# Cordless tracked pool cleaning robot

**Who it is for**
- Owners of private pools up to 12 x 6 m and 4 m deep, who are tired of hoses and floating cables.
- We sell it online. It travels by courier and nobody demonstrates it, so it must arrive whole, work at once and be easy to repair.
- 60,000 a year.

**Cleaning**
- Scrubs floor and walls; travels at 0.2 m/s or more.
- Filters at least 10 m³/h and holds back grit of 0.1 mm.
- Takes 1 kg of wet leaves before it is emptied.
- Runs 2.5 h on a charge, at a mean draw of 95 W.

**Handling**
- Sinks by itself, the right way up.
- Can be lifted out at the pool's edge and carried from above. Each grip bears 150 N, since it comes up half full of water. It drains within 30 s.
- Emptied without tools. Owners change worn parts with a screwdriver at most.
- A failed electrical unit can be exchanged without opening anything that was leak-tested.
- Set up by phone at the poolside, out of the water.

**Limits**
- 480 mm long, 460 mm wide, 420 mm high, grips included; 11 kg dry.
- IP68 at 4 m. Chlorinated water, and sun on the pool's edge.
- Never more than 30 V d.c., the limit for equipment in pool water.
- A 12 mm test finger must not reach the pump through its outlet.
- Ships assembled. Inside its carton it may see shocks of 40 g.

**Charging stand (exists)**
- Two sprung contacts, 190 mm apart and 54 mm above the floor, which reach 10 mm into the robot's rear face.
- Gives up to 2 A at any voltage up to 30 V. A full charge takes 6 h at most.

# The design

**Volts, watts and water**

The 30 V limit settles the battery. Seven lithium cells in series end their charge at 7 x 4.2 = 29.4 V; eight would reach 33.6 V. The run needs 95 W x 2.5 h = 238 Wh. A 3.2 Ah cell of size 18650 holds 11.8 Wh, so I need 20.1 cells, and three strings of seven make 21, or 249 Wh. That leaves 5 per cent.

At 4 m the water presses with 0.39 bar. On a motor room of 255 x 102 mm that is 1.0 kN on its base, so the base gets ribs. The mass is the other water problem. If I made the whole chassis dry, its room of 290 x 287 x 144 mm would displace 12 kg, and a 9 kg robot would float. So the chassis floods, and only two sealed blocks stay dry: one for the three motors and their board, one for the cells. Each can be leak-tested on the bench and exchanged whole. Two closed-cell floats above the blocks, and the air in the hollow carrying arch, trim it to sink upright by about 3 N.

**Where the motors go**

A motor on each rear axle would be the simplest drive, but that axle passes through the best place for the battery: low, at the back, next to the stand's contacts. I put the two 36 mm gear motors end to end, 108 mm ahead of the rear axle. From face to plug each is 115 mm long, which leaves 22 mm between them for wires. A 26-tooth acetal gear drives 46 teeth on the rear wheel. The same wheel teeth carry the track, and the track turns the front wheel.

At a steady 1.7 N m, a motor gives 1.7 x 46/26 = 3.0 N m at the wheel, or 40 N at the 75 mm pitch radius. The brush may take 0.5 N m a side, still to be tested. Geared up 3.67 times, that costs 24 N, so about 16 N a side is left. Drag at 0.22 m/s on a front of 0.41 x 0.3 m is about 3 N and the weight in water another 3 N. Pull is not the limit.

The gear's load of about 46 N hangs outside the seals and puts roughly 100 N on a 15 x 24 x 5 ball bearing, about a tenth of its static rating. A shaft of 316 stainless runs through two pressure seals, and a 4 mm cross pin carries the torque. The pump uses the same seal cap.

The track is moulded TPU, 1 per cent short. With a grade of about 15 MPa, 0.01 x 15 x 242 mm² gives 36 N a strand when new. TPU relaxes while stretched, so the pull is to be measured again after storage; if teeth then skip, the track needs a tensioner.

**A brush without a motor**

A brush motor would add a shaft seal and a lead at the wettest end. Instead, an inner ring of 44 teeth in each front wheel turns a 12-tooth gear, and the brush runs at 104 rpm. Its soft blades sweep 2.5 mm below the treads and bend on the floor. Each half is three slit rings, wrapped round the roller and buttoned on, so an owner changes them by hand from below. A clear lip ahead of the brush rides up over leaves.

**From slot to jet**

Water enters a slot of 230 x 25 mm behind the brush, rises past a sprung flap into a canister, crosses a 150 micron basket and a 60 micron outer mesh, and leaves upward through the pump. When the pump stops, the flap keeps the leaves in. The channel narrows to about 17 mm at the canister, to leave room in front of the mesh. Large twigs may lodge there, which stays open until the slot gets bars that keep them out.

The impeller is 77 mm across with a helix of 55 mm. At 2,800 rpm it would screw through 38 m³/h without any head; against the filter I expect 12 to 16, to be tested. The outlet's grille leaves about 34 cm² open, so the jet presses the robot down with 3.3 N at 12 m³/h and 5.8 N at 16. To hold 3 N of weight on a wall, the treads need a friction of 0.9 at the low end and 0.5 at the high end. Climbing at full speed adds the 3 N of drag and doubles that, so it may have to climb more slowly. This is the design's narrowest margin, and the floats are where I would trim it.

**The handle that has to move**

The canister must lift straight out, and the point to carry from lies over it. An arch fixed to the body would block the canister, so the arch is screwed to the lid. A 150 N lift then loads the latch with 150 x 205/305 = 101 N, so its hook sits straight under its pin and the load does not turn it open. I estimate that the lid bows 9 mm. It may lose its seal during the lift and let dirt over the canister's rim, and the bow tilts the hook, so the lid needs stiffening ribs before release. A second handle at the front serves the pool's edge.

**Making 60,000**

At this volume every plastic piece gets a mould, usually with 2.5 mm walls and 0.7 degrees of draft. The chassis and wheels are polypropylene, which is light and indifferent to chlorine. The motor housing and its base are glass-filled polypropylene for stiffness. The O-ring groove lies in the base, wholly on one mould half, so that no seam crosses it. The battery case is flame-retardant PC-ABS. The outer skin is ASA for the sun, and the lid smoked polycarbonate, so that the owner sees the leaves. Gears and axle sleeves are acetal. The filter cloths are die cut and moulded into their frames. Shafts are turned, contacts headed, cell straps stamped. Motors, cells, ball bearings, shaft seals, O-rings, connectors and screws are bought.

**Leads, assembly, repair**

One five-core lead joins the blocks, with two cores for each pole, since a 4 A contact alone can't carry the 7.5 A maximum. The aerial stands in a plastic post at a front corner. Its lead ends in a sealed jack on the motor block, so the body comes off without opening that block.

The blocks are closed and tested first. Brush parts go into the chassis, then both blocks, the lead and the lower float, then wheels, tracks and side covers. The body follows, then channel, impeller, outlet, canister and lid. To exchange the battery, the canister comes out by hand and twelve screws are undone: one at the outlet, one at the impeller, four at the channel, two at the body and four at the battery. The motor block also needs the tracks off.

**Check against the brief**

- Size: met, 432 x 408 x 372 mm with tracks and arch, against 480 x 460 x 420.
- Mass: estimated at 9.2 kg against 11; to be weighed.
- Speed: 50 rpm at the motor gives 28.3 rpm x 0.471 m = 0.22 m/s. A motor of 60 rpm loses about 10 under load, so on a pack run down to 21 V it would turn at 60 x 21/24 - 10 = 42.5 rpm, which is only 0.19 m/s. Geared for 75 rpm, it loses 10 x 1.25² = 15.6 and still reaches 50; on a fuller pack the board holds it there. To be tested.
- Coverage: 2.0 h, the run as it stands, at that speed with 280 mm of brush sweeps 440 m²; floor and walls of the largest pool are 216 m².
- Walls, flow, and sinking upright: to be tested; walls are the main risk.
- Grit: the outer mesh is 60 micron. Grit could slip past it where the canister sits on the inlet channel, so a ring of foam 3 mm thick lies in that joint. Glue wouldn't hold it on polypropylene, so its ears are pressed over eight pegs under the canister. The lid loads it through the canister's own seal, some 1200 mm² of the same foam squeezed by 30 per cent. Just over half of that load lands on the ring's 810 mm², and squeezes it by 30 x 0.56 x 1200/810 = 25 per cent. To be tested.
- Leaves: about 3.6 litres of room, so 1 kg fits at 0.28 kg a litre; to be tested.
- Run time: missed, since the mean comes out above 95 W. The pump draws 2.9 A, or 75 W, which leaves 20 W for the tracks. At 1.25 A and 21 V, or 26 W, in each track motor the run drops to 2.0 h. To be tested. The pump must then get by on 95 - 52 = 43 W, so it needs a better impeller, whose blades have to be worked out against the filter's measured resistance and the push that a wall takes. Less speed alone leaves about 10 to 13 m³/h at best, and just holding on a wall then takes a friction of at least 1.3 to 0.75.
- Charge: 9.6 Ah at 2 A is 4.8 h plus the taper; to be tested. A charging diode might reach 120 °C, and at 2 A it would take some 0.6 V, which is all that lies between 29.4 V and the stand's 30 V. That is too hot in a sealed case of lithium cells, so a transistor of 10 milliohm takes its place, and loses 0.02 V and 0.04 W. Its controller shuts it off when current would flow back, which keeps the pack's voltage off the contacts.
- Voltage: met, 29.4 V at full charge against 30.
- Stand: the contacts lie 190 mm apart, 54 mm up and 6.5 mm inside the rear wall, within the 10 mm reach. The tracks end 26 mm behind that wall, though, so the stand must fit between the chassis's sides, 290 mm apart; to be checked on its drawing.
- IP68: to be tested, block by block.
- Finger: met at the grille, whose gaps are 8.3 mm at most against 12. An outlet that twists out by hand would bare the impeller, so a screw through an ear on its foot locks it.
- 150 N lifts: to be tested, above all the lid once it has its ribs.
- Draining: eight floor slots total 16 cm² and could pass about 1.4 l/s at 100 mm of head, so 6 litres would take about 4 s. A clogged mesh slows the canister's share, so the 30 s are to be tested with a dirty one; a cloth of up to 0.1 mm would drain faster.
- Emptying without tools: met; latch, canister and basket all work by hand.
- Worn parts: met for the brushes. For a track, the side cover must come off first. Barbs would be awkward to release, so four screws hold each cover. The wheels come off with the track, each by one screw under its hub plug; the change is to be tested.
- Exchange of sealed units: met for the battery, whose lead unplugs outside both blocks. The motor block needs the tracks off, and so the same side covers and wheels; to be tested.
- Phone link and life in chlorine and sun: to be tested. Chlorine attacks acetal, so the gears and all other acetal parts may have to change to a plastic that resists it, such as PBT.
- 40 g: a motor block of about 2.3 kg pulls 226 N on each of its four screws, some 3 MPa in the threads. The packed robot is to be drop-tested. It ships assembled. Like any lithium battery, the pack must pass UN 38.3. Above 100 Wh it travels as fully regulated class 9 goods, so the courier must agree to take it.

The model below doesn't have the better impeller, the lid's ribs or the slot's bars yet, and that holds up its release. May it climb walls more slowly than 0.2 m/s, as the friction sums suggest?

design.py (build123d, millimetres) builds the pieces and their assembly, and ends with product, the parts list, where each made piece names the folder of its shop programs. Its other words: bodies: what moves as one, the first standing still; joins: how the copies of a body hold; joints: a tree, each at 0 in the pose drawn; after: joints that move first; holds_by: the pair that keeps a setting, or hand, or load; stops: copies that meet at the end of a range; couples: gears, screws, belts and cables; rolls: how it runs on the floor; springs: their two ends; cables: drawn only; order: each copy with the way it comes from, and how far; show: about six seconds of the product at work; comes_out: pulls right out; along: threaded on before the wire is fixed; in_place: wound, tied or threaded where it sits; limbs: a latch, tab or flap that bends as part of its piece; yearly: how many are made in a year; spec: the ratings, loads, sizes and flows of such a product; drives: what moves each axis; tools: tool points with their payload. Part 1 of 4:

FILE: design.py
"""Cordless tracked pool cleaner. x runs across, the robot drives toward -y."""
import functools
import math

from build123d import *


WALL, DRAFT = 2.5, 0.7  # usual wall and draft of the mouldings
PILOT, CLEAR, BOSS = 3.2, 4.4, 8.5  # pilot, clearance hole and boss of the 4 mm thread-forming screws
BARB, BACKLASH = 0.6, 0.5
CUT, KEEP, SIDES = Mode.SUBTRACT, Mode.INTERSECT, (-1, 1)

# Tracks and wheels. A wheel's pieces are measured outward from the track's inner edge.
AXLE_Z, TRACK_X, TRACK_W = 80, 160, 44
MODULE, WHEEL_TEETH, DRIVE_TEETH, TRACK_TEETH = 3, 46, 26, 99
TRACK_R, BAND_R, CORD_R, TREADS = 80, 77.5, 75, 33  # over the treads, over the band, of the pitch line
TOOTH_H, TRACK_STRETCH = 5.5, 0.01  # the track is stretched on by so much; it is drawn at its free length, into the wheels at both ends
WHEEL_R = MODULE * (WHEEL_TEETH + 2) / 2
TRACK_PITCH = 2 * math.pi * CORD_R / WHEEL_TEETH
AXLE_Y = (TRACK_TEETH - WHEEL_TEETH) * TRACK_PITCH / 4
FREE_PITCH, TRACK_Y = TRACK_PITCH * (1 - TRACK_STRETCH), AXLE_Y - TRACK_STRETCH * TRACK_TEETH * TRACK_PITCH / 4
DRIVE_Y = AXLE_Y - MODULE * (WHEEL_TEETH + DRIVE_TEETH) / 2
WHEEL_IN, WHEEL_WEB, WHEEL_OUT, RIM_R, JOURNAL = 1, 17, 28, 62.8, 26
DOME_R, DOME_SEAT, DISC_D, DOT_D = 71.5, 41.5, 69, 21
ACCESS_D = 17  # the way to the axle screw, under the hub plug
CATCH_R, CATCH_W, CATCHES = 31, 9, 3  # the wheel cap's snap legs
STUB_END = 23
COVER_H, COVER_WAIST, COVER_ARC, COVER_X, COVER_BULGE = 136, 67, 80, 201.5, 2.5
COVER_SCREWS = [(side * y, AXLE_Z + up) for side in SIDES for y, up in ((55, -48), (76.5, 56))]  # the upper ones clear the drive gear, which comes in from above

# Brush
RING_MODULE, RING_TEETH, PINION_TEETH, RING_SHIFT = 2.5, 44, 12, 0.3
BRUSH_WAY = 241  # from the front axle to the brush, degrees from +y; the blades sweep 2.5 below the treads, and bend on the floor
BRUSH_REACH = RING_MODULE * (RING_TEETH - PINION_TEETH) / 2
BRUSH_Y = -AXLE_Y + BRUSH_REACH * math.cos(math.radians(BRUSH_WAY))
BRUSH_Z = AXLE_Z + BRUSH_REACH * math.sin(math.radians(BRUSH_WAY))
BRUSH_D, BRUSH_X, BRUSH_L, BLADE_ROWS, BLADE_L, BLADE_STEP, BLADE_T = 95, 5, 135, 24, 47, 54, (1.8, 1.1)  # a blade thins from root to tip
ROLLER_D, ROLLER_X, ROLLER_L, ROLLER_CUP, ROLLER_RIBS = 44, 3.5, 138, 12.5, 8
SLEEVE_T, RINGS, TAB_REACH, STUD_L = 2.6, (0, 25, 79, BRUSH_L), 7, 6  # where the brush's rings part, and how far their tabs reach past the studs
SQUARE, SHANK_D, BUSH_D, BUSH_FLANGE = 11, 16, 22, 50  # the brush gear's drive end and its bearing
SUPPORT_SCREWS = (28, 72)
LIP_Y, LIP_X, LIP_Z, LIP_T = -203, 144.9, (2, 18), 3
LIP_NOSE, LIP_HEEL, LIP_SCREWS = 9, -189.5, [(-170.5, 18), (-144.5, 16)]  # its underside is a ski, from the height of the slot's skirt down to its heel

# Chassis
FLOOR_Z, FLOOR_T, INSIDE_X, SIDE_X, CHASSIS_TOP = 16, 2.6, 145, 148.8, 163
BULKHEAD_Y, SHELF_Z, SHELF_Y, TRANSOM_Y = -104, 102, -178, 190
TRANSOM_BEVEL = (9, 7.5)  # its length and height
FLANGE_R, FLANGE_X = 78, 158  # the rings that guide the tracks
SLOT_W, SLOT_Y = 230, (-91, -66)
FLOOR_TOP = FLOOR_Z + FLOOR_T
CHANNEL_SCREWS = [(x, -55) for x in (-105, -40, 40, 105)]
BODY_EAR = (100, 197.5)

# Motor block. A drive's pieces are measured from its motor's face.
BLOCK_X, BLOCK_Y, BLOCK_Z, BLOCK_WALL = 127.6, (2, 104), (34, 101), 3  # the dry room
RIM_W, RIM_T, CORD_D = 14, 4.4, 3.5  # flange, cover's rim and O-ring of both sealed blocks
BLOCK_SCREWS = [(x, y) for x in range(-120, 121, 60) for y in (BLOCK_Y[0] - 9.5, BLOCK_Y[1] + 9.5)] + [(side * (BLOCK_X + 9.5), 66) for side in SIDES]
BLOCK_MOUNTS = [(side * 90, y) for side in SIDES for y in (BLOCK_Y[0] - 9.5, BLOCK_Y[1] + 9.5)]
MOTOR_X, PUMP_Y, PUMP_Z, TOWER_D = 126, 70, 140, 70
GUSSET_X, GUSSET_Z = (-18, 0, 18), 134  # the gussets in front of the pump's tower
MOTOR_D, MOTOR_L, PUMP_D, PUMP_L, MOTOR_PCD, MOTOR_PILOT = 36, 110.5, 42, 78, 28, 22
SOCKET_D, SOCKET_END, CAP_PCD, CAP_END = 43, 13, 57, 38.5
LEAD_ANGLE, LEAD_R, SOCKET_LEAD, SPIGOT_LEAD = 20, 0.3, 2, 1  # lead-ins of the cap's O-ring to ISO 3601-2: slope, radius of their edges, lengths
MOTOR_SHAFT, MOTOR_FLAT, MOTOR_END, SNOUT_D = 8, 3, 20, 29
SHAFT_D, END_D, SHOULDER, PIN_AT, SHAFT_END = 10, 8, 22.3, 43, 59  # the seals' track, and the thinner end that they slip over
CONE = (36.8, 39.5)  # 20 degrees, from the track down to the end
DRIVE_COLLAR, PUMP_COLLAR, SET_SCREW = (18, 8, 16), (16, 4, 21), 16.5  # diameter, start and end
BEARING_BORE, BEARING_D, BEARING_W, CHIP_HOLE = 15, 24, 5, (6, 22)  # 6802
BEARING_STOP = DRIVE_COLLAR[2] + BEARING_W + 0.3
SEAL_D, SEAL_SEAT, SEAL_W, PIN_D, PIN_L = 22, 21.98, 7, 4, 20
CARRIER_Z, CARRIER_SCREW = 59.5, (45, 54)
BOARD_SIZE, BOARD_AT, BOARD_HOLE, BOARD_T = (170, 84), (0, 53, 41), (79, 36), 1.6
PLUGS = {"supply": (62, 29), "right": (-22, -29), "left": (22, -29), "pump": (-38, 33), "aerial": (-58, 17)}  # on the main board
PLUG_AT, JACK_AT, SMA_D = (100, 82), (-100, 82), 6.35
IMPELLER_D, IMPELLER_HUB, IMPELLER_BLADES, BLADE_AT, IMPELLER_TOP = 77, 25, 3, 78, 88
BLADE_SECTIONS = [(10, 7.5, 6.5), (24, 19, 6.9), (40, 27, 5.9)]  # radius, half chord, half rise; it turns clockwise, seen from above
FLOAT_X, FLOAT_Y, FLOAT_Z, FLOAT_RIB = 80, (24, 108), 137, 14  # both floats are trimmed so that the robot sinks upright, by about 3 N

# Battery block
CASE_X, CASE_Y, CASE_Z, CASE_HALF = 128, (125, 178), 72, 35  # the dry room: half length, ends, middle, half height
CASE_ROWS = [(x, CASE_Z + side * (CASE_HALF + 10)) for x in range(-120, 121, 40) for side in SIDES]
CASE_SCREWS = CASE_ROWS + [(side * (CASE_X + 10), CASE_Z) for side in SIDES]  # along its sides and at both ends, so that it seals off the chassis too
CASE_MOUNTS = [(side * (CASE_X + 10), CASE_Z + up * 20) for side in SIDES for up in SIDES]
CELLS, CELL_D, CELL_L, CELL_PITCH, PACK_AT, STRAP_T = 21, 18.4, 65, 20, (8, 145.3), 0.3
HOLDER_X, HOLDER_Y, HOLDER_H, HOLDER_LIP = 111.3, 20.1, 9, 2.2
BMS_SIZE, BMS_Y, BMS_HOLE = (150, 50), 167.6, (69, 19)
CONTACT_X, CONTACT_Z, SLIDER_L, SLIDER_H, SLIDER_TRAVEL, SLIDER_ROOM, LAMP_X = 95, 54, 36, 24, 10, (-30.5, 18), 36
FINGER = (-9, 7, 8.5)  # the hollow in the slider: its ends and half its height
MAGNET_D, MAGNET_T, MAGNET_X, POTTING, HALL_X = 8, 3, 12.5, 0.5, -4.5
CONTACT_HEAD, CONTACT_NECK, CONTACT_L, CONTACT_GRIP = (11, 2.5), (6, -2.2), 12, 4.4  # the head is a hexagon
TAG_T, TAG_EYE, WASHER_T, LOCK_T, NUT_T = 0.3, 12.25, 0.8, 0.9, 2
CASE_GLAND, TAP_X = (-115, 150), (-90, -45, 15, 75)  # where the lead leaves; where the lower straps' wires do
VENT_AT = (-116.5, CASE_Z)
PACK_PADS = {"lead": (-56, -9), "pack": (-58, 6), "taps": (58, 0), "charge-": (-72, 12.3), "charge+": (72, 12.3)}  # on the battery board

# Skin. Rows run round the right half: front middle, front corner, cheek, two on the flank, rear corner, rear middle.
CABIN = [
    [(0, -207, 96), (158, -186, 96), (170, -148, 96), (172, -70, 96), (166, 40, 96), (145, 157, 96), (0, 168, 96)],  # foot
    [(0, -205, 168), (157, -185, 168), (169, -148, 168), (171, -70, 168), (165, 40, 168), (144, 156, 168), (0, 167, 168)],  # sill
    [(0, -226, 196), (154, -189, 199), (168, -147, 206), (170, -70, 228), (163.5, 40, 258), (142, 153, 282), (0, 164, 282)],  # nose and flank crease
    [(0, -202, 254), (152, -150, 250), (161, -122, 256), (161, -58, 268), (156, 42, 283), (140, 151, 288), (0, 162, 288)],  # belly of the upper flank
    [(0, -146, 301), (141, -88, 303), (146, -66, 305), (147, -30, 306), (147, 58, 308), (134, 145, 294), (0, 156, 294)],  # edge of the roof
    [(0, -100, 305), (104, -62, 305), (110, -50, 305), (112, -20, 305), (112, 44, 305), (104, 104, 301), (0, 112, 302)],  # roof
    [(0, -66, 305), (70, -48, 305), (76, -40, 305), (78, -20, 305), (78, 10, 305), (70, 30, 305), (0, 36, 305)],
]
CABIN_ROWS = [(0, 0), (0, 0), (0.14, 0.08), (0.92, 0.7), (0.3, 0.3), (0.7, 0.9), (0, 0)]  # how far each row's corner is rounded
CABIN_COLUMNS = [(0.97, 0.97), (0.03, 0.15), (0.2, 0.08), (0.92, 0.5), (0.5, 0.92), (0.08, 0.08), (0.92, 0.92)]
HUMP = [  # the low tail over the battery
    [(0, -70, 150), (160, -66, 150), (168, -40, 150), (168, 206, 150), (0, 206, 150)],
    [(0, -69, 181), (160, -65, 181), (167.5, -40, 181), (167.5, 205.5, 181), (0, 205.5, 181)],
    [(0, -50, 243), (134, -46, 243), (141, -30, 243), (141, 186, 243), (0, 186, 243)],
    [(0, -30, 256), (116, -26, 256), (124, -10, 256), (126, 150, 256), (0, 150, 256)],
]
HUMP_ROWS = [(0, 0), (0.15, 0.06), (0.1, 0.3), (0, 0)]
HUMP_COLUMNS = [(0.9, 0.9), (0.1, 0.4), (0.4, 0.05), (0.05, 0.08), (0.92, 0.92)]
SEAM_Z = 274
SEAM = [(-260, SEAM_Z), (-110, SEAM_Z, 8), (-82, 292, 40), (0, 297, 500), (130, 285, 200), (260, 263)]  # (y, z): where the lid lies on the body

# Body, lid and handles
SILL_Z, BUMPER_Z, LEDGE = 164, 101.5, [(108, 147), (160, 167), (200, 167)]  # the ledge carries the front handle
BUMPER_X, BEAD_Z, TUCK_Z, HUMP_LINE, LINE = 123, 105.5, 169, 242, 0.8  # the bead under the bumper, the step under the sill, the line round the hump's top, and how deep such lines are
CHEEK = [(-182, 140), (-181, 201), (-114, SEAM_Z + 1)]  # (y, z): the body's face behind the front handle
RECESS_X, RECESS = 112, [(-150, 147, 5), (-136, 221), (-126, SEAM_Z + 6)]  # room for the fingers
POCKET_X, POCKET = (22, 68), [(-143, 188), (-124, 212, 6), (-123, SEAM_Z + 6)]  # room for two fingers behind each end of the latch
WINDOW, GRIP = [(90, 221, 9), (110, 280)], [(108, 140), (86, 180, 9)]  # the openings above and below the handle's bar
HANDLE_SEATS = HANDLE_SCREW, HANDLE_PEG = (140, -170, 178), (140, -143, 235)
TUB_X, DECK_Z, TUB_REAR, SKIN = 122, 150.5, 128, 2.9  # the flanks' thicker wall leads the melt
TUB = [(-112, 310), (-110.8, 192, 8), (-96, 172, 8), (-94.5, FLOOR_TOP + WALL, 3), (-16.5, FLOOR_TOP + WALL, 4), (-15.5, 52, 20), (-4, 108, 20), (20, DECK_Z, 6), (TUB_REAR - 1.6, DECK_Z, 4), (TUB_REAR, 310)]
SEAT_X, SEAT_Y = 107, 29  # the ribs that carry the canister's rear
GRID_X, GRID_Z, DRAIN_X, DRAIN_Z, DRAIN_PIVOT, DRAIN_AXIS = 75, (191, 232), 60, (198, 221), 225.5, 2.05
LID_VENTS, RIDGE_VENTS = [(20, 5), (60, 55), (133, 0)], [(140, -20), (140, 0)]  # let the air out as it sinks
HINGE_X, HINGE_Y, HINGE_Z, LID_OPEN = 60, 167, 279, 95
LID_WALL, LID_STEP, LID_GAP, LID_CHANNEL = 3.2, 1, 0.3, [(110, -170), (107, -135), (77, -80, 60), (77, 180)]
BADGE = [(50, -143, 3), (50, -117, 3)]
BADGE_PEG = (30, -130)
LATCH_Y, LATCH_Z, LATCH_X, LATCH_END, KEEPER_Z, LATCH_OPEN = -138, 267.5, 62, 228, 245, 14
PADDLE_Y, TOE_Z, TOE_GAP = LATCH_Y - 3, 257, 0.2  # the back of the latch's paddle, and the toes of the lid's lugs, on which it rests while the lid is open
ARCH_Y, ARCH_Z, ARCH_EDGE, ARCH_GROOVE = (-56, -49, -20), 309, 5, 1.6  # face, seam, back; soles; radius of its edges; the groove behind its seam
PLINTH = (81.5, 102, ARCH_Y[0] - 0.5, ARCH_Y[2] + 0.5, 4)  # the lid rises to each of its feet
ARCH = [(0, 355), (75.5, 353, 11), (83.5, ARCH_Z - 14), (102.5, ARCH_Z - 14), (92, 370, 30), (0, 373.5)]
ARCH_SCREWS = [(side * 94.5, y) for side in SIDES for y in (-42.5, -26.5)]
POST_AT, POST_D, POST_Z, POST_GROOVES = (-144, -203.3), 24, (111, 140, 157, 217), (157, 175, 192.5)
CAP_X, CAP_SCREW_Z, CAP_CABLE_Z, CAP_SEAT, SPIGOT_D = -138.5, 136, 146.5, -184.3, 7.5

# Water path
MOUTH_X, MOUTH_Z, CANISTER_TOP, CANISTER_WALL = 96, 195.5, 275, 2.2
THROAT_Y = -71  # the channel's rear wall steps forward, and leaves 8 mm in front of the filter
LEDGE_Z = MOUTH_Z + WALL
CANISTER_RIM = [(0, 11, 47), (38, 42, 5), (117, 42, 10), (117, -107.5, 4.5)]
SEAL_T, SEAL_SQUEEZE, BAFFLE_Y = 5, 1.5, 16
MOUTH_SEAL, MOUTH_SQUEEZE = 3, 0.75  # the foam between canister and inlet channel, and how far the lid's load squeezes it
FINE = [(110, -62.5, 7, LEDGE_Z), (104, -60.5, -28, 29)]  # top and bottom of a mesh box: half width, front, rear, height
COARSE = [(105, -58, 1.5, LEDGE_Z), (100, -56.3, -30, 48)]
MESH_T, MESH_LAP = 0.2, 4
FLAP_Y, FLAP_Z, FLAP_X, FLAP_OPEN = -100.5, 203.5, 108.5, 70
REAR_FLOAT_X, REAR_FLOAT_Y, REAR_FLOAT_Z = 90, 99, (256, 282)
SUMP_X, SUMP_Y, SUMP_HINGE, SUMP_T, SUMP_SLOTS = (32, 113), (-61.5, -28), -48, 1, 4  # a flap under the tub's floor: its sides, its ends, and the edge that it bends over
BAIL_Y, BAIL_Z, BAIL_X, BAIL_L, BAIL_T, BAIL_WEB, BAIL_OPEN = -35, 260, 114.2, 58, 3.4, 16, 167
GRIP_X, GRIP_Y, GRIP_Z = 50, 4, (232, 254, 264)  # the basket's handle: its slot and its top
OUTLET_BORE, OUTLET_TOP, OUTLET_LUG, OUTLET_TWIST = 81.4, 290, 50, 25
OUTLET_EAR = (53, -150)  # radius and direction of the screw that locks the outlet


# ---------------------------------------------------------------- features that every moulding uses
def lean(depth, draft=DRAFT):
    return depth * math.tan(math.radians(draft))


def polar(r, angle):
    return r * math.cos(math.radians(angle)), r * math.sin(math.radians(angle))


def across(along, at):
    """The sketch plane square to an axis; it takes (x, y) along Z, (y, z) along X and (x, z) along Y."""
    return {"Z": Plane.XY.offset(at), "X": Plane.YZ.offset(at), "Y": Plane.XZ.offset(-at)}[along]


def box(u0, u1, v0, v1, r=0):
    (u0, u1), (v0, v1) = sorted((u0, u1)), sorted((v0, v1))
    return [(u0, v0, r), (u1, v0, r), (u1, v1, r), (u0, v1, r)]


def both(half):
    """A symmetric outline from its right half."""
    return [*half, *[(-p[0], *p[1:]) for p in reversed(half) if p[0]]]


def outline(corners, inset=0.0):
    """A closed wire through corners (u, v) or (u, v, radius), moved inward by inset."""
    spots = [Vector(*p[:2]) for p in corners]
    hand = math.copysign(1, sum(a.cross(b).Z for a, b in zip(spots, spots[1:] + spots[:1])))
    turns = []
    for k, p in enumerate(spots):
        come, go = (p - spots[k - 1]).normalized(), (spots[(k + 1) % len(spots)] - p).normalized()
        bend = math.atan2(come.cross(go).Z, come.dot(go))
        tip = p + Vector(0, 0, hand).cross(come + go) * (inset / (1 + come.dot(go)))
        r = corners[k][2] if len(corners[k]) > 2 else 0
        r = max(r - inset * math.copysign(1, bend * hand), 0.3) if r else 0
        reach = r * math.tan(abs(bend) / 2)
        turns.append((tip - come * reach, tip + (go - come).normalized() * (r / math.cos(bend / 2) - r) if r else None, tip + go * reach))
    edges = []
    for (start, middle, end), after in zip(turns, turns[1:] + turns[:1]):
        edges += [Edge.make_three_point_arc(start, middle, end)] if middle is not None else []
        edges += [Edge.make_line(end, after[0])] if (after[0] - end).length > 1e-6 else []
    return Wire(edges)


def pad(corners, start, end, along="Z", draft=DRAFT, inset=0.0):
    """An outline extruded from start, where its sizes hold, to end; its walls lean in by the draft."""
    base = across(along, start)
    way = across(along, end).origin - base.origin
    solid = Solid.extrude(Face(base * outline(corners, inset)), way)
    return solid.draft([f for f in solid.faces() if abs(f.normal_at().dot(way)) < 1e-6], Plane(base.origin, z_dir=way), draft) if draft else solid


def turned(profile, at=(0, 0), along="Z"):
    """A profile of (radius, height[, corner radius]) revolved about an axis through at."""
    way = -1 if along == "Y" else 1
    section = Face(Plane.XZ * outline([(p[0], way * p[1], *p[2:]) for p in profile]))
    return Solid.revolve(section, 360, Axis.Z).moved(across(along, 0).location * Pos(*at))


def peg(d, start, end, at=(0, 0), along="Z", draft=DRAFT, lead=0.0):
    """A round boss or core pin, d across at start. lead chamfers its end; a negative lead flares its start."""
    way, r = math.copysign(1, end - start), d / 2 - lean(abs(end - start), draft)
    side = [(d / 2, start), (r, end - way * lead), (r - lead, end)] if lead > 0 else [(d / 2 - lead, start), (d / 2, start - way * lead), (r, end)] if lead else [(d / 2, start), (r, end)]
    return turned([(0, start), *side, (0, end)], at, along)


def pilot(start, end, at, along="Z", d=PILOT):
    """The cored hole of a thread-forming screw, with its lead-in."""
    return peg(d, start, end, at, along, 0.5, -0.4)


def web(corners, x, thick, root, tip, pull="Z"):
    """A rib or lug with that side view at x; it thins from its root to its tip along the pull."""
    return pad(corners, x - thick, x + thick, "X", 0) & pad(box(x - thick / 2, x + thick / 2, -400, 400), root, tip, pull, 0.55)


def pair(*shapes):
    """Features of the right side, and their mirror images."""
    return [s for shape in shapes for s in (shape, shape.mirror(Plane.YZ))]


def ring_of(count, *shapes, start=0.0):
    return [shape.rotate(Axis.Z, start + 360 * k / count) for k in range(count) for shape in shapes]


def spans(points, blends, closed):
    """A control polygon as straight and quadratic spans; each corner is rounded over the given shares of its two sides."""
    out, count = [], len(points)
    for k, p in enumerate(points):
        before, after = points[k - 1], points[(k + 1) % count]
        (back, on), ahead = blends[k], blends[(k + 1) % count][0]
        if back:
            out.append([p + (before - p) * back, p, p + (after - p) * on])
        if (closed or k < count - 1) and on + ahead < 0.999:
            out.append([p + (after - p) * on, after + (p - after) * ahead])
    return out


def sculpt(rows, row_blends, column_blends, wall=0.0):
    """A smooth solid in a cage. Each row is the right half of a ring, from the front's middle to the rear's; the first and last are level. With wall: the room inside."""
    rings = [[Vector(*p) for p in both(row)] for row in rows]
    column_blends = [*column_blends, *[b[::-1] for b in column_blends[-2:0:-1]]]
    count, last = len(rings[0]), len(rings) - 1

    def sunk(i, j):
        p, faces = rings[i][j], []
        for up in (v for v in (-1, 1) if 0 <= i + v <= last):
            faces += [((rings[i][(j + on) % count] - p).cross(rings[i + up][j] - p) * (on * up)).normalized() for on in SIDES]
        out = sum(faces, Vector()).normalized()
        out = Vector(0, 0, 1) if i == last else Vector(out.X, out.Y).normalized() if i == 0 else out
        return p - out * (wall if i == last else wall * len(faces) / sum(out.dot(n) for n in faces)) - Vector(0, 0, i == 0)

    cage = [[sunk(i, j) for j in range(count)] for i in range(last + 1)] if wall else rings
    rises = [spans([ring[j] for ring in cage], row_blends, False) for j in range(count)]
    bands = [[spans([rise[k][m] for rise in rises], column_blends, True) for m in range(len(rises[0][k]))] for k in range(len(rises[0]))]
    patches = [Face.make_bezier_surface([list(net) for net in zip(*nets)]) for band in bands for nets in zip(*band)]
    ends = [Face(Wire([Edge.make_bezier(*span) for span in ring])) for ring in (bands[0][0], bands[-1][-1])]
    return Solid(Shell(patches + ends)).fix()


# ---------------------------------------------------------------- running gear
def teeth(module, count, shift=0.0, thin=BACKLASH / 2, tip=None, root=None, inset=0.0):
    """The outline of a 20 degree involute gear, with a tooth on +x."""
    pitch, pressure = module * count / 2, math.radians(20)
    base, involute = pitch * math.cos(pressure), lambda a: math.tan(a) - a
    tip, root = (tip or pitch + module * (1 + shift)) - inset, (root or pitch - module * (1.25 - shift)) - inset
    thick = module * (math.pi / 2 + 2 * shift * math.tan(pressure)) - thin
    half = lambda r: math.degrees(thick / 2 / pitch - inset / base + involute(pressure) - involute(math.acos(min(base / r, 1))))
    foot, edges = max(base, root), []
    for k in range(count):
        mid = 360 * k / count
        spot = lambda r, hand: polar(r, mid + hand * half(r))
        for hand in SIDES:
            edges += [Edge.make_line(spot(root, hand), spot(foot, hand))] if root < base else []
            edges.append(Edge.make_three_point_arc(spot(foot, hand), spot((foot + tip) / 2, hand), spot(tip, hand)))
        edges.append(Edge.make_three_point_arc(spot(tip, -1), polar(tip, mid), spot(tip, 1)))
        edges.append(Edge.make_three_point_arc(spot(root, 1), polar(root, mid + 180 / count), polar(root, mid + 360 / count - half(root))))
    return Wire(edges)


def toothed(start, end, *gear, **form):
    """A gear's teeth from start to end, with draft."""
    return Solid.make_loft([Pos(0, 0, start) * teeth(*gear, **form), Pos(0, 0, end) * teeth(*gear, inset=lean(abs(end - start), 0.6), **form)], ruled=True)


def round_track(run):
    """A place on the loop's middle line, abreast of a run along the track's pitch line from its front tip; +x points out of the loop."""
    arc, run = math.pi * CORD_R, (run + math.pi * CORD_R / 2) % (TRACK_TEETH * FREE_PITCH)
    lap, run = divmod(run, arc + 2 * TRACK_Y)
    return Rot(0, 0, 180 * lap) * Pos(-TRACK_Y + max(run - arc, 0), 0) * Rot(0, 0, 90 + math.degrees(min(run, arc) / CORD_R))


def oval(r):
    return box(-TRACK_Y - r, TRACK_Y + r, -r, r, r)


def make_track():
    edge = TRACK_W - 3
    with BuildPart() as track:
        with BuildSketch():
            SlotCenterToCenter(2 * TRACK_Y, 2 * BAND_R)
            with Locations(*[round_track(k * TRACK_TEETH / TREADS * FREE_PITCH) for k in range(TREADS)]):
                Polygon((BAND_R - 1, -4.5), (TRACK_R, -2.5), (TRACK_R, 2.5), (BAND_R - 1, 4.5), align=None)  # treads
        extrude(amount=edge)
        with BuildSketch(Plane.XY.offset(edge)):
            SlotCenterToCenter(2 * TRACK_Y, 2 * TRACK_R - 0.2)  # bead along the outer edge
        extrude(amount=TRACK_W - edge)
        with BuildSketch():
            SlotCenterToCenter(2 * TRACK_Y, 2 * WHEEL_R)
        extrude(amount=TRACK_W, mode=CUT)
        with BuildSketch():
            with Locations(*[round_track(k * FREE_PITCH) for k in range(TRACK_TEETH)]):
                Polygon((WHEEL_R + 0.5, -3.3), (WHEEL_R + 0.5, 3.3), (WHEEL_R - TOOTH_H, 1.15), (WHEEL_R - TOOTH_H, -1.15), align=None)  # driving teeth
        extrude(amount=WHEEL_OUT - 1)
    return track.part


def journal(z):
    """The radius of a wheel's journal, which has draft."""
    return JOURNAL / 2 - lean(WHEEL_OUT - z, 0.55)


def make_wheel():
    top, ring, play = WHEEL_WEB + WALL, RING_MODULE * RING_TEETH / 2, 0.15
    with BuildPart() as wheel:
        add(toothed(WHEEL_IN, WHEEL_OUT, MODULE, WHEEL_TEETH))
        add(turned([(16, WHEEL_OUT), (16.2, top), (RIM_R - 0.2, top), (RIM_R, WHEEL_OUT)]), mode=CUT)
        add(turned([(16, WHEEL_IN), (16.3, WHEEL_WEB), (RIM_R + 0.1, WHEEL_WEB), (RIM_R + 0.4, WHEEL_IN)]), mode=CUT)
        with BuildPart():  # inner ring of teeth that turns the brush
            add(peg(2 * ring + 12.4, WHEEL_WEB, WHEEL_IN + 1))
            add(toothed(WHEEL_IN + 1, WHEEL_WEB, RING_MODULE, RING_TEETH, RING_SHIFT, -BACKLASH / 2, tip=ring + 4, root=ring - 1.2), mode=CUT)
        add(ring_of(2 * CATCHES, pad(box(15, RIM_R + 1, -1, 1), top, WHEEL_OUT - 1), start=90 / CATCHES))  # spokes
        add(turned([(0, WHEEL_IN), (journal(WHEEL_IN) + play, WHEEL_IN), (journal(WHEEL_OUT) + play, WHEEL_OUT - 0.5), (JOURNAL / 2 + 0.65, WHEEL_OUT), (0, WHEEL_OUT)]), mode=CUT)
        add(ring_of(CATCHES, pad(box(CATCH_R - 5, CATCH_R + 0.1, -CATCH_W / 2 - 0.3, CATCH_W / 2 + 0.3), WHEEL_WEB, top, draft=-DRAFT)), mode=CUT)
        add(ring_of(2 * CATCHES, peg(9, top, WHEEL_WEB, (42, 0), draft=2)), mode=CUT)  # drains
    return wheel.part


def make_axle_sleeve():
    foot, end = SIDE_X + 2 - TRACK_X, WHEEL_OUT + 0.3
    with BuildPart() as sleeve:
        add(turned([(10.6, foot), (journal(foot) - 0.7, foot), (journal(foot), foot + 0.7), (journal(end), end), (16, end), (16, end + WALL), (10.5, end + WALL), (10.3, STUB_END + WALL),
                    (CLEAR / 2, STUB_END + WALL), (CLEAR / 2, STUB_END), (10.2, STUB_END)]))
    return sleeve.part


def make_wheel_cap():
    under, tip = DOME_SEAT - WALL, WHEEL_WEB - 3
    with BuildPart() as cap:
        add(turned([(ACCESS_D / 2, DOME_SEAT), (DISC_D / 2 + 0.4, DOME_SEAT), (DISC_D / 2 + 0.6, DOME_SEAT + 1.6), (55, DOME_SEAT, 26), (63, WHEEL_OUT + WALL, 1), (DOME_R - 0.1, WHEEL_OUT + WALL, 0.8),
                    (DOME_R, WHEEL_OUT), (61.8, WHEEL_OUT), (53.8, under + 0.1, 23.5), (DISC_D / 2 + 2.5, under + 1.4), (DISC_D / 2 + 1.5, under), (ACCESS_D / 2, under)]))
        add(ring_of(24, pad([(60.3, WHEEL_OUT + 5.6), (62.3, WHEEL_OUT + 1.5), (DOME_R - 1, WHEEL_OUT + 1.5), (DOME_R - 1.5, WHEEL_OUT + 3)], -0.8, 0.8, "Y", 0)))  # low ribs round the dome's foot
        leg = pad([(CATCH_R - 2.6, under), (CATCH_R - 1.7, tip), (CATCH_R - 0.6, tip), (CATCH_R + 0.1 + BARB, WHEEL_WEB - 0.6), (CATCH_R + 0.1 + BARB, WHEEL_WEB - 0.1), (CATCH_R, WHEEL_WEB - 0.1), (CATCH_R - 0.25, under)], -6, 6, "Y", 0)
        add(ring_of(CATCHES, leg & pad(box(20, 40, -CATCH_W / 2 - 0.2, CATCH_W / 2 + 0.2), under, tip)))
        add(ring_of(CATCHES, pad(box(CATCH_R - 0.25, CATCH_R + 3, -CATCH_W / 2 - 0.5, CATCH_W / 2 + 0.5), under, DOME_SEAT, draft=-DRAFT)), mode=CUT)  # the barbs are moulded through these
    return cap.part


def make_hub_disc():
    with BuildPart() as disc:
        add(turned([(DOT_D / 2 + 0.1, DOME_SEAT), (DISC_D / 2, DOME_SEAT), (DISC_D / 2 - 0.1, TRACK_W - 0.3, 0.8), (DOT_D / 2 + 0.2, TRACK_W + 0.2)]))
    return disc.part


def make_hub_plug():
    """Prised out, it frees the axle screw; wheel, sleeve and cap then come off as one."""
    r, under = ACCESS_D / 2, DOME_SEAT - WALL
    with BuildPart() as plug:
        add(turned([(0, TRACK_W), (DOT_D / 2 - 0.2, TRACK_W, 0.5), (DOT_D / 2 - 0.1, DOME_SEAT), (r, DOME_SEAT), (r, under), (r + 0.5, under - 0.3), (r + 0.5, under - 0.8), (r - 0.5, under - 2.5), (r - 1.9, under - 2.5), (r - 2, DOME_SEAT), (0, DOME_SEAT)]))
    return plug.part


def cover_body(wall=0.0):
    """The side cover's outside, or its room; it lies as on the right side, about the axles' height."""
    half, back = COVER_H / 2, COVER_X - 8 - bool(wall)
    with BuildPart() as body:
        add(pad(box(-120, 120, -half, half), back, COVER_X + 5, "X", 3, wall))
        add([peg(2 * (COVER_ARC - 3 + wall), back, COVER_X + 5, (side * (COVER_WAIST + COVER_ARC), 0), "X", -18) for side in SIDES], mode=CUT)
        crown = half**2 / (2 * COVER_BULGE)
        add(peg(2 * (crown - wall), -120, 120, (COVER_X + COVER_BULGE - crown, 0), "Y", 0).rotate(Axis((COVER_X + COVER_BULGE - crown, 0, 0), (0, 1, 0)), 90), mode=KEEP)
    return body.part


def make_side_cover():
    with BuildPart() as cover:
        add(cover_body())
        add(cover_body(WALL), mode=CUT)
        for y, z in COVER_SCREWS:  # tubes that stand on the chassis's posts, with the screws sunk in them
            at, end = (y, z - AXLE_Z), TRACK_X + STUB_END
            add(peg(12.6, COVER_X, end, at, "X", 0.55))
            add([peg(8.8, COVER_X + 5, end + WALL, at, "X", 0.5), peg(CLEAR, end + WALL, end, at, "X", 0)], mode=CUT)
    return cover.part


def studs(k):
    """Where the two tabs of one of the brush's rings are buttoned on the roller."""
    start, end = RINGS[k : k + 2]
    return [start + share * (end - start) for share in (0.25, 0.75)]


def brush_ring(k):
    """A soft ring with one stack of round blades and the wipers outside it. It is slit, wrapped round its roller and buttoned on by a tab from each edge, so it is changed in place; the tabs are bare, for the thumb."""
    bore, tip, (root, edge), (start, end), z = ROLLER_D / 2 - 0.1, BRUSH_D / 2, BLADE_T, RINGS[k : k + 2], k * BLADE_STEP - BRUSH_X
    blade = [(bore + 1, z - BLADE_L / 2), (tip, z - BLADE_L / 2, 17), (tip, z + BLADE_L / 2, 17), (bore + 1, z + BLADE_L / 2)]
    half_wiper = [(bore + 1, 2.2), (tip - 9, 2.2), (tip - 7, 14, 2), (tip, 14, 2)]
    wiper = [(r, z + BLADE_STEP / 2 + side * half, *round_) for side in SIDES for r, half, *round_ in half_wiper[::-side]]
    taper = pad([(bore, -root / 2), (tip + 1, -edge / 2), (tip + 1, edge / 2), (bore, root / 2)], 0, BRUSH_L, draft=0)
    with BuildPart() as ring:
        add(ring_of(BLADE_ROWS, pad(blade, -root, root, "Y", 0) & taper, start=90 + 180 / BLADE_ROWS)[1:-1])
        add(ring_of(BLADE_ROWS // 2, pad(wiper, -root, root, "Y", 0) & taper, start=90)[1:])
        with BuildSketch(Plane.XY.offset(start)):
            Circle(bore + SLEEVE_T)
        extrude(amount=end - start - 0.2)
        with BuildSketch():
            Circle(bore)
            Rectangle(2.6, ROLLER_D / 2 + 1.3, align=(Align.CENTER, Align.MAX))  # keyway
        extrude(amount=BRUSH_L, mode=CUT)
        add(brush_seam(k), mode=CUT)
    return ring.part


def make_inner_brush():
    return brush_ring(0)


def make_brush():
    return brush_ring(1)


def make_outer_brush():
    return brush_ring(2)


def brush_seam(k):
    """The slits at the ends of a ring's tabs, the gap between these, and their buttonholes"""
    reach, middle = TAB_REACH + 0.5, sum(studs(k)) / 2
    ends = [box(side * (TAB_REACH - 0.5), side * reach, middle, end) for side, end in zip(SIDES, RINGS[k : k + 2])]
    holes = [box(-1.3, 1.3, z - STUD_L / 2 - 0.1, z + STUD_L / 2 + 0.1) for z in studs(k)]
    return [pad(opening, ROLLER_D / 2 - 2, ROLLER_D / 2 + SLEEVE_T, "Y", 0) for opening in (*ends, box(-reach, reach, middle - 0.5, middle + 0.5), *holes)]


def make_roller():
    r, floor = ROLLER_D / 2, ROLLER_L - ROLLER_CUP
    step = (floor - ROLLER_CUP - WALL) / (ROLLER_RIBS + 1)
    with BuildPart() as roller:
        for side in SIDES:
            add([pad(box(-r - 2, r + 2, z - 1.25, z + 1.25), 0, side * r, "X") for z in (ROLLER_CUP + WALL / 2 + k * step for k in range(ROLLER_RIBS + 2))])  # discs
            add(pad(box(-1.1, 1.1, ROLLER_CUP + 1, floor - 1), 0, side * r, "X"))
        add(peg(ROLLER_D, 0, ROLLER_L, draft=0), mode=KEEP)
        add([peg(ROLLER_D, 0, ROLLER_CUP + 0.5, draft=0), peg(ROLLER_D, ROLLER_L, floor - 0.5, draft=0), peg(BOSS, floor, floor - 14, draft=0)])
        add(pad(box(-5, 5, r - 0.2, r + 1), 0, ROLLER_L, draft=0), mode=CUT)  # flat under the brush's tabs
        add(pad(box(-1.25, 1.25, -r - 1.2, r - 0.2), 0, ROLLER_L, draft=0))  # the web stands out as a key on one side,
        stud = [(r - 1, STUD_L / 2), (r + SLEEVE_T, STUD_L / 2), (r + SLEEVE_T, STUD_L / 2 + 2), (r + SLEEVE_T + 0.8, STUD_L / 2 + 2), (r + SLEEVE_T + 2.4, STUD_L / 2 - 1)]
        add([pad([(y, BRUSH_X - ROLLER_X + z + side * half) for side in SIDES for y, half in stud[::-side]], -1.25, 1.25, "X", 0) for k in range(3) for z in studs(k)])  # and as the studs for the brush's tabs on the other
        add([turned([(14.5, 0), (r - 2.3, 0), (r - 2.5, ROLLER_CUP), (14.7, ROLLER_CUP)]), turned([(9, ROLLER_L), (r - 2.3, ROLLER_L), (r - 2.5, floor), (9.2, floor)])], mode=CUT)
        add(turned([(0, 0), (12.5, 0), (11.97, 0.5), (11.97, 5), (10.8, 5), (10.7, ROLLER_CUP), (0, ROLLER_CUP)]), mode=CUT)  # seat of a 6802 bearing
        add([pad(box(-SQUARE / 2, SQUARE / 2, -SQUARE / 2, SQUARE / 2, 1.5), floor, ROLLER_L, draft=-DRAFT, inset=-0.1), pilot(floor, floor - 12.5, (0, 0))], mode=CUT)
    return roller.part


def make_brush_gear():
    end, shoulder = ROLLER_X + ROLLER_L - ROLLER_CUP - TRACK_X, ROLLER_X + ROLLER_L + 0.2 - TRACK_X
    with BuildPart() as gear:
        add(toothed(2, 13, RING_MODULE, PINION_TEETH, RING_SHIFT, tip=18.1).rotate(Axis.Z, 180 / PINION_TEETH))
        add([peg(SHANK_D, 2, shoulder, draft=0.55, lead=0.5), pad(box(-SQUARE / 2, SQUARE / 2, -SQUARE / 2, SQUARE / 2, 1.5), shoulder, end, inset=-0.1)])
        add(turned([(0, 13), (10, 13), (9.8, 5), (5, 5), (4.7, end + 14), (CLEAR / 2 + 0.15, end + 14), (CLEAR / 2, end), (0, end)]), mode=CUT)
    return gear.part


def make_outer_bearing():
    face = INSIDE_X - TRACK_X
    with BuildPart() as bush:
        add([peg(BUSH_FLANGE, face, face - WALL, lead=0.8), peg(BUSH_D, face, ROLLER_X + ROLLER_L + 0.8 - TRACK_X), peg(BUSH_D, face, 1.5, draft=0.55, lead=0.5), pad(box(9, BUSH_D / 2 + 1.2, -1.2, 1.2), face, face + 10)])
        add(peg(SHANK_D + 0.4, 1.5, face - 4, draft=0.55, lead=-0.4), mode=CUT)
    return bush.part


def make_roller_support():
    low, high = SUPPORT_SCREWS
    with BuildPart() as support:
        for side in SIDES:
            add(pad([(BRUSH_Y - 19, BRUSH_Z - 24, 16), (BULKHEAD_Y, low - 7), (BULKHEAD_Y, high + 7), (BRUSH_Y - 19, BRUSH_Z + 14, 16)], 0, side * 2, "X"))
            add([peg(17.6, 0, side * ROLLER_X, (BRUSH_Y, BRUSH_Z), "X", 0), peg(15.06, 0, side * (ROLLER_X + 5.5), (BRUSH_Y, BRUSH_Z), "X", 0, 0.5)])  # journals of two 6802 bearings
            add(peg(10, 0, side * 10, (BRUSH_Y, BRUSH_Z), "X", -DRAFT), mode=CUT)
        add([peg(BOSS, BULKHEAD_Y, BULKHEAD_Y - 13, (0, z), "Y", 0) for z in SUPPORT_SCREWS])
        add([pilot(BULKHEAD_Y, BULKHEAD_Y - 11, (0, z), "Y") for z in SUPPORT_SCREWS], mode=CUT)
    return support.part


def make_lip():
    """A soft bar that rides up on leaves. Its cheeks lie against the chassis's walls, and are screwed to them close behind it."""
    (low, high), ((front, z), (rear, _)) = LIP_Z, LIP_SCREWS
    with BuildPart() as lip:
        add(pad(box(-LIP_X, LIP_X, LIP_Y, rear + 6, 4), low, z + 5, draft=0))
        add(pad([(LIP_Y, high), (LIP_Y + 0.2, LIP_NOSE - 1.5, 4), (LIP_HEEL, low), (rear - 4, low), (rear + 5.5, low + 8, 4), (rear + 5.5, z + 3, 4), (BRUSH_Y, high), (front, z + 5.5, 6), (LIP_Y + 16, high)], -LIP_X, LIP_X, "X", 0), mode=KEEP)
        room = [(LIP_Y + LIP_T - 0.4, z + 6), (LIP_Y + LIP_T, LIP_NOSE + 0.6, 1.5), (LIP_HEEL, low + LIP_T - 0.2), (LIP_HEEL, low - 1), (rear + 7, low - 1), (rear + 7, z + 6)]
        add(pad(room, -LIP_X, LIP_X, "X", 0) & pad(box(LIP_T - LIP_X, LIP_X - LIP_T, LIP_Y + 2, rear + 12, 1.5), z + 6, low - 1, draft=0), mode=CUT)
        add([peg(CLEAR, -LIP_X, LIP_X, at, "X", 0) for at in LIP_SCREWS], mode=CUT)
    return lip.part


# ---------------------------------------------------------------- chassis
def transom_y(z):
    """The inner face of the chassis's rear wall at height z."""
    return TRANSOM_Y - 3.6 + lean(z - FLOOR_TOP, 0.55)


def tray(grow=0.0):
    """The room inside the chassis, with the room over the shelf."""
    whole = pad(box(-INSIDE_X, INSIDE_X, -260, transom_y(FLOOR_TOP), 4), FLOOR_TOP, CHASSIS_TOP + 1, draft=-0.55, inset=-grow)
    return whole - pad([(-270, 0), (BULKHEAD_Y + 3 - grow + 0.2, 0), (BULKHEAD_Y + 2.2 - grow, SHELF_Z + WALL - grow, 2), (-270, SHELF_Z + WALL - grow)], -200, 200, "X", 0)


def transom_bevel(grow=0.0):
    """The corner that is left off under the transom, so that the rear treads keep the floor as the robot rears up on a wall"""
    run, rise = TRANSOM_BEVEL
    return pad([(TRANSOM_Y - run, FLOOR_Z), (TRANSOM_Y, FLOOR_Z), (TRANSOM_Y, FLOOR_Z + rise)], -SIDE_X, SIDE_X, "X", 0, -grow)


def brush_bay():
    return pad(both([(INSIDE_X, FLOOR_Z), (INSIDE_X, SHELF_Z - 0.5, 3)]), BULKHEAD_Y, -260, "Y", -0.55)


def transom_holes():
    """Windows for the charging contacts, the slider and the lamp, and the battery's screw holes"""
    start, end = TRANSOM_Y - 4, TRANSOM_Y + 1
    slider = box(FINGER[0] - SLIDER_TRAVEL - 3, FINGER[1] + 5, CASE_Z - FINGER[2] - 1, CASE_Z + FINGER[2] + 1, 4)
    return [*pair(peg(26, start, end, (CONTACT_X, CONTACT_Z), "Y", -2)), pad(slider, start, end, "Y", -15), peg(16, start, end, (LAMP_X, CASE_Z), "Y", -15), *[peg(CLEAR, start, end, at, "Y", -1) for at in CASE_MOUNTS]]


def side_holes():
    """The right wall's holes: the notch for the seal cap, the outer bearing's seat, the pilots in the side cover's posts and the lip's screw holes."""
    start = INSIDE_X - 0.5
    posts = [pilot(TRACK_X + STUB_END, SIDE_X, at, "X") for at in COVER_SCREWS]
    notch = SNOUT_D / 2 + 0.5
    return [pad(box(DRIVE_Y - notch, DRIVE_Y + notch, AXLE_Z - notch, CHASSIS_TOP + 20, notch - 0.1), start, FLANGE_X + 1, "X", -DRAFT), peg(BUSH_D + 0.3, start, FLANGE_X + 2, (BRUSH_Y, BRUSH_Z), "X", -0.55),
            pad(box(BRUSH_Y, BRUSH_Y + BUSH_D / 2 + 1.4, BRUSH_Z - 1.35, BRUSH_Z + 1.35), start, FLANGE_X + 2, "X", -0.55), *posts, *[peg(PILOT - 0.1, start, FLANGE_X, at, "X", -0.5) for at in LIP_SCREWS]]


def wheel_seat(y):
    """What stands on the right wall round an axle: the track's guide ring, ribs, and the stub that holds the axle sleeve."""
    at, end = (y, AXLE_Z), TRACK_X + STUB_END
    rib = pad(box(y + 15, y + FLANGE_R - 1, AXLE_Z - 1, AXLE_Z + 1), SIDE_X - 1, FLANGE_X - 2, "X")
    vane = pad(box(y + 3, y + 10.3, AXLE_Z - 1.1, AXLE_Z + 1.1), SIDE_X - 1, end - 1, "X", 0.55)
    axle = Axis((0, *at), (1, 0, 0))
    with BuildPart() as seat:
        add(turned([(FLANGE_R - 3, SIDE_X - 1), (FLANGE_R - 0.3, SIDE_X - 1), (FLANGE_R - 0.45, FLANGE_X), (FLANGE_R - 2.8, FLANGE_X)], at, "X"))
        add(turned([(journal(SIDE_X - TRACK_X) + 0.05, SIDE_X - 1), (15.7, SIDE_X - 1), (15.5, TRACK_X + 0.7), (journal(0) + 0.6, TRACK_X + 0.7), (journal(0) + 0.08, TRACK_X + 0.2)], at, "X"))
        add([peg(BOSS + 0.7, SIDE_X - 1, end, at, "X", 0.55, 0.5), *[vane.rotate(axle, 90 * k) for k in range(4)], *[rib.rotate(axle, 30 + 60 * k) for k in range(6)]])
        add(pilot(end, SIDE_X, at, "X"), mode=CUT)
    return seat.part

def make_chassis():
    tip, (front, rear) = AXLE_Y + FLANGE_R, SLOT_Y
    with BuildPart() as chassis:
        add(pair(*[peg(2 * FLANGE_R, INSIDE_X - 8, SIDE_X, (side * AXLE_Y, AXLE_Z), "X", 0.55) for side in SIDES]))
        add(pad(box(-INSIDE_X, INSIDE_X, SHELF_Y, -AXLE_Y + 1), SHELF_Z - 2, SHELF_Z + 4, draft=0))  # shelf over the brush
        add(pad([(-AXLE_Y, FLOOR_Z), (TRANSOM_Y, FLOOR_Z), (TRANSOM_Y, CHASSIS_TOP), (-AXLE_Y + 10, CHASSIS_TOP), (-AXLE_Y, AXLE_Z + FLANGE_R - 1)], -SIDE_X, SIDE_X, "X", 0))
        add([tray() - transom_bevel(WALL), brush_bay(), transom_bevel()], mode=CUT)
        add(pad(box(-INSIDE_X, INSIDE_X, -tip - 1, tip + 1), FLOOR_Z, 0, draft=-DRAFT), mode=CUT)
        add(pad(box(-INSIDE_X - 0.75, INSIDE_X + 0.75, SHELF_Z - 2, SHELF_Z + 3.5), SHELF_Y, -tip - 1, "Y", -0.55), mode=CUT)
        add(pad(box(-INSIDE_X, INSIDE_X, FLOOR_Z, CHASSIS_TOP), TRANSOM_Y, tip + 1, "Y", -DRAFT), mode=CUT)
        ribs = [pad(box(y - 1, y + 1, FLOOR_Z + 2, CHASSIS_TOP - 6), SIDE_X - 1, FLANGE_X - 2, "X") for y in (-35, 0)]
        ledges = [pad(box(-AXLE_Y + 40, AXLE_Y - 40, z - 1.1, z + 1.1), SIDE_X - 1, FLANGE_X - 2, "X") for z in (FLOOR_Z + 2, CHASSIS_TOP - 19)]
        add(pair(*[wheel_seat(side * AXLE_Y) for side in SIDES], *ribs, *ledges, peg(BUSH_D + 5.6, SIDE_X - 1, FLANGE_X + 1, (BRUSH_Y, BRUSH_Z), "X"), *[peg(BOSS, SIDE_X - 1, FLANGE_X - 2, at, "X") for at in LIP_SCREWS],
                 *[peg(BOSS + 0.7, SIDE_X - 1, TRACK_X + STUB_END, at, "X", 0.55, 0.5) for at in COVER_SCREWS]))  # the last are the side cover's posts
        add(pad(box(-SLOT_W / 2, SLOT_W / 2, front, rear, 2), FLOOR_Z, 9, inset=-2.6))  # skirt of the suction slot
        add([peg(BOSS, start, end, at) for at in CHANNEL_SCREWS for start, end in ((FLOOR_Z, 9.5), (FLOOR_TOP, FLOOR_TOP + WALL - 0.1))])  # they also locate the body
        add([peg(BOSS + 0.3, FLOOR_TOP, BLOCK_Z[0] - RIM_T, at) for at in BLOCK_MOUNTS])
        add([pad(box(x - 1, x + 1, 0, transom_y(FLOOR_TOP) - 16), FLOOR_TOP, FLOOR_TOP + 5) for x in (-105, -45, 45, 105)])  # floor ribs
        add(pair(pad([(TRANSOM_Y - 1, CHASSIS_TOP - 3), (BODY_EAR[1] + 4.5, CHASSIS_TOP - 2.8), (BODY_EAR[1] + 4.5, CHASSIS_TOP), (TRANSOM_Y - 1, CHASSIS_TOP)], BODY_EAR[0] - 9, BODY_EAR[0] + 9, "X", 0)))
        add([*pair(*side_holes(), peg(CLEAR, CHASSIS_TOP - 4, CHASSIS_TOP, BODY_EAR, draft=0)), *transom_holes()], mode=CUT)
        add([pad(box(-SLOT_W / 2, SLOT_W / 2, front, rear, 2), FLOOR_TOP, 8, draft=-DRAFT), *[peg(CLEAR, BULKHEAD_Y, BULKHEAD_Y + 4, (0, z), "Y", 0) for z in SUPPORT_SCREWS]], mode=CUT)
        add([*[pilot(FLOOR_TOP + WALL - 0.1, 10.8, at) for at in CHANNEL_SCREWS], *[pilot(BLOCK_Z[0] - RIM_T, FLOOR_TOP, at) for at in BLOCK_MOUNTS]], mode=CUT)
        add([peg(d, FLOOR_Z, FLOOR_TOP, (x, y), draft=0) for d, y in ((7, 20), (11, 80), (7, 150)) for x in (-120, -90, -60, -30, 0, 30, 60, 90, 120)], mode=CUT)  # drains
        seat = pad(box(*SUMP_X, SUMP_Y[0], SUMP_HINGE + 4, 2), FLOOR_TOP, FLOOR_TOP - 0.8 * SUMP_T, draft=0, inset=-0.5).cut(*[peg(BOSS, FLOOR_TOP, FLOOR_Z, at, draft=0) for at in CHANNEL_SCREWS])
        add(pair(seat, pad(box(SUMP_X[0] - 1, SUMP_X[1] + 1, SUMP_HINGE, SUMP_Y[1] + 1, 2), FLOOR_TOP, FLOOR_Z, draft=0)), mode=CUT)  # each sump flap's clamp and window
        add([peg(7, SHELF_Z - 2, SHELF_Z + 3, (x, -140), draft=0) for x in (-100, 100)], mode=CUT)
    return chassis.part


# ---------------------------------------------------------------- motor block
def bolts(circle):
    return [polar(circle / 2, 45 + 90 * k) for k in range(4)]


BLOCK_PLAN = box(-BLOCK_X, BLOCK_X, *BLOCK_Y, 5)
CASE_PLAN = box(-CASE_X - 0.6, CASE_X + 0.6, CASE_Z - CASE_HALF - 0.6, CASE_Z + CASE_HALF + 0.6, 5)
SHAFTS = [Plane((side * MOTOR_X, DRIVE_Y, AXLE_Z), x_dir=(0, 0, 1), z_dir=(side, 0, 0)).location for side in SIDES] + [Pos(0, PUMP_Y, PUMP_Z)]


def seal_socket():
    """What stands outside each motor's wall: the socket of the seal cap, with its four bosses."""
    r = BOSS / 2 + 0.1
    boss = pad([(SOCKET_D / 2 - 1, -r), (CAP_PCD / 2 + r, -r, r - 0.2), (CAP_PCD / 2 + r, r, r - 0.2), (SOCKET_D / 2 - 1, r)], BLOCK_WALL - 1, SOCKET_END)
    return peg(SOCKET_D + 5.3, BLOCK_WALL - 1, SOCKET_END).fuse(*ring_of(4, boss, start=45))


def socket_holes():
    r = SOCKET_D / 2 + 0.1
    mouth = r + lean(SOCKET_LEAD, LEAD_ANGLE)  # wider than the O-ring on its cap
    lead_in = [(r, SOCKET_END - SOCKET_LEAD, LEAD_R), (mouth, SOCKET_END, LEAD_R), (mouth + LEAD_R, SOCKET_END), (mouth + LEAD_R, SOCKET_END + 1)]
    return [turned([(0, BLOCK_WALL), (SOCKET_D / 2, BLOCK_WALL), *lead_in, (0, SOCKET_END + 1)]), peg(MOTOR_PILOT + 0.2, 0, BLOCK_WALL, draft=0),
            *[peg(3.4, 0, BLOCK_WALL, at, draft=0) for at in bolts(MOTOR_PCD)], *[pilot(SOCKET_END, BLOCK_WALL - 0.2, at) for at in bolts(CAP_PCD)]]


def block_body(inset, low, roof):
    """The housing with its pump tower; inset 0 is the dry room."""
    with BuildPart() as body:
        add(pad(BLOCK_PLAN, BLOCK_Z[0], roof, draft=0.55, inset=inset))
        fillet(body.edges().group_by(Axis.Z)[-1], 2.5 - inset)
        add([pad(BLOCK_PLAN, low, BLOCK_Z[0], draft=0, inset=inset), peg(TOWER_D - 2 * (BLOCK_WALL + inset), roof - 1, PUMP_Z - inset, (0, PUMP_Y))])
    return body.part


def make_motor_housing():
    low, roof = BLOCK_Z
    with BuildPart() as housing:
        add(block_body(-BLOCK_WALL, low - 1, roof + BLOCK_WALL))
        add(pad(BLOCK_PLAN, low, low + BLOCK_WALL, inset=-RIM_W))
        add([peg(BOSS, low + 1, low + 15, at) for at in BLOCK_SCREWS])
        add([web([(y - way, low + 1), (y + way * 9.5, low + 1), (y + way * 9.5, low + 14), (y - way, low + 52)], x, 2.4, low, low + 53) for x in range(-120, 121, 60) for y, way in zip(BLOCK_Y, SIDES)])  # buttresses
        add([pad(box(side * (FLOAT_X + 0.3), side * (FLOAT_X + 2.5), BLOCK_Y[0] + 6, BLOCK_Y[1] - 6), roof + 1, roof + BLOCK_WALL + FLOAT_RIB) for side in SIDES])  # stiffen the roof and hold the float
        gusset = [(BLOCK_Y[0], roof + 1), (PUMP_Y, roof + 1), (PUMP_Y, GUSSET_Z), (PUMP_Y - TOWER_D / 2, GUSSET_Z)]
        add([web(gusset, x, 2.4, roof + 1, GUSSET_Z) for x in GUSSET_X])  # keep the tower upright under the water's pressure
        add([seat * seal_socket() for seat in SHAFTS])
        add(turned([(TOWER_D / 2 - 3.4, PUMP_Z + 2), (TOWER_D / 2 - 0.6, PUMP_Z + 2), (TOWER_D / 2 - 0.7, DECK_Z + 1.5), (TOWER_D / 2 - 1.4, DECK_Z + 2.4), (TOWER_D / 2 - 3.3, DECK_Z + 2.4)], (0, PUMP_Y)))  # fills the hole in the body's deck
        add([block_body(0, low - 2, roof), pad(BLOCK_PLAN, low, low - 2, draft=0, inset=-RIM_W)], mode=CUT)
        add(pair(*[pad(box(MOTOR_X, BLOCK_X + 1, DRIVE_Y + side * 6.5, DRIVE_Y + side * 14), AXLE_Z - 16, roof + 1, draft=0) for side in SIDES]))  # square seats for the gear motors
        add(pair(peg(BOSS + 0.6, roof + 1, CARRIER_Z + WALL, CARRIER_SCREW, draft=0.55)))
        add([seat * hole for seat in SHAFTS for hole in socket_holes()], mode=CUT)
        add([*[pilot(low, low + 13, at) for at in BLOCK_SCREWS], *pair(pilot(CARRIER_Z + WALL, CARRIER_Z + 14, CARRIER_SCREW), peg(4.8, roof + BLOCK_WALL, CARRIER_Z + 17, CARRIER_SCREW)), *[peg(CLEAR, low, low + BLOCK_WALL, at, draft=0) for at in BLOCK_MOUNTS]], mode=CUT)
        add([peg(d, roof, roof + BLOCK_WALL, at, draft=0) for d, at in ((16.2, PLUG_AT), (6.5, JACK_AT))], mode=CUT)
    return housing.part


def gland_groove(plan, face, way, along):
    """The groove of a 3.5 mm O-ring, 23 per cent squeezed and 78 per cent filled."""
    return pad(plan, face, face + way * 2.7, along, inset=-4.9) - pad(plan, face, face + way * 2.7, along, -DRAFT, -0.3)


def make_motor_base():
    top, (x, y, z) = BLOCK_Z[0], BOARD_AT
    posts = [(x + side * BOARD_HOLE[0], y + way * BOARD_HOLE[1]) for side in SIDES for way in SIDES]
    with BuildPart() as base:
        add(pad(BLOCK_PLAN, top, top - RIM_T, inset=-RIM_W))
        add(pad(BLOCK_PLAN, top - BLOCK_WALL, top - RIM_T, draft=-30, inset=3), mode=CUT)
        add([pad(box(at - 1.1, at + 1.1, *BLOCK_Y), top - 2, top - 9) for at in (-112, -75, -25, 25, 75, 112)])  # ribs against the water's pressure
        add(pad(BLOCK_PLAN, top, top + 3, draft=5, inset=0.2) - pad(BLOCK_PLAN, top, top + 3, draft=-DRAFT, inset=2.2))  # spigot
        add([peg(6.5, top, z, at) for at in posts])
        add([gland_groove(BLOCK_PLAN, top, -1, "Z"), *[pilot(z, top - 0.2, at, d=2.3) for at in posts], *[peg(CLEAR, top - RIM_T, top, at, draft=-DRAFT) for at in BLOCK_SCREWS + BLOCK_MOUNTS]], mode=CUT)
    return base.part


def make_motor_carrier():
    """Holds the tails of all three motors."""
    top, (x, y) = CARRIER_Z + WALL, CARRIER_SCREW
    with BuildPart() as carrier:
        add(pad(both([(x + 7, DRIVE_Y - 20, 4), (x + 7, y + 7, 4), (26, y + 7, 4), (26, PUMP_Y + 25, 20)]), CARRIER_Z, top))
        add(pair(pad(box(x - 6.3, x - 3.7, DRIVE_Y - 19, DRIVE_Y + 19), top, AXLE_Z - 6)))
        add(turned([(PUMP_D / 2 + 0.1, top), (PUMP_D / 2 + 2.4, top), (PUMP_D / 2 + 2.3, top + 7), (PUMP_D / 2 + 0.7, top + 7), (PUMP_D / 2 + 0.2, top + 6.4)], (0, PUMP_Y)))
        add(peg(MOTOR_D + 0.05, -x - 8, x + 8, (DRIVE_Y, AXLE_Z + 0.03), "X", 0), mode=CUT)
        add([pad(box(-30, 30, DRIVE_Y - 15, DRIVE_Y + 14, 4), CARRIER_Z, top, draft=0), peg(28, CARRIER_Z, top, (0, PUMP_Y), draft=0), *pair(peg(CLEAR, CARRIER_Z, top, CARRIER_SCREW, draft=0))], mode=CUT)
    return carrier.part
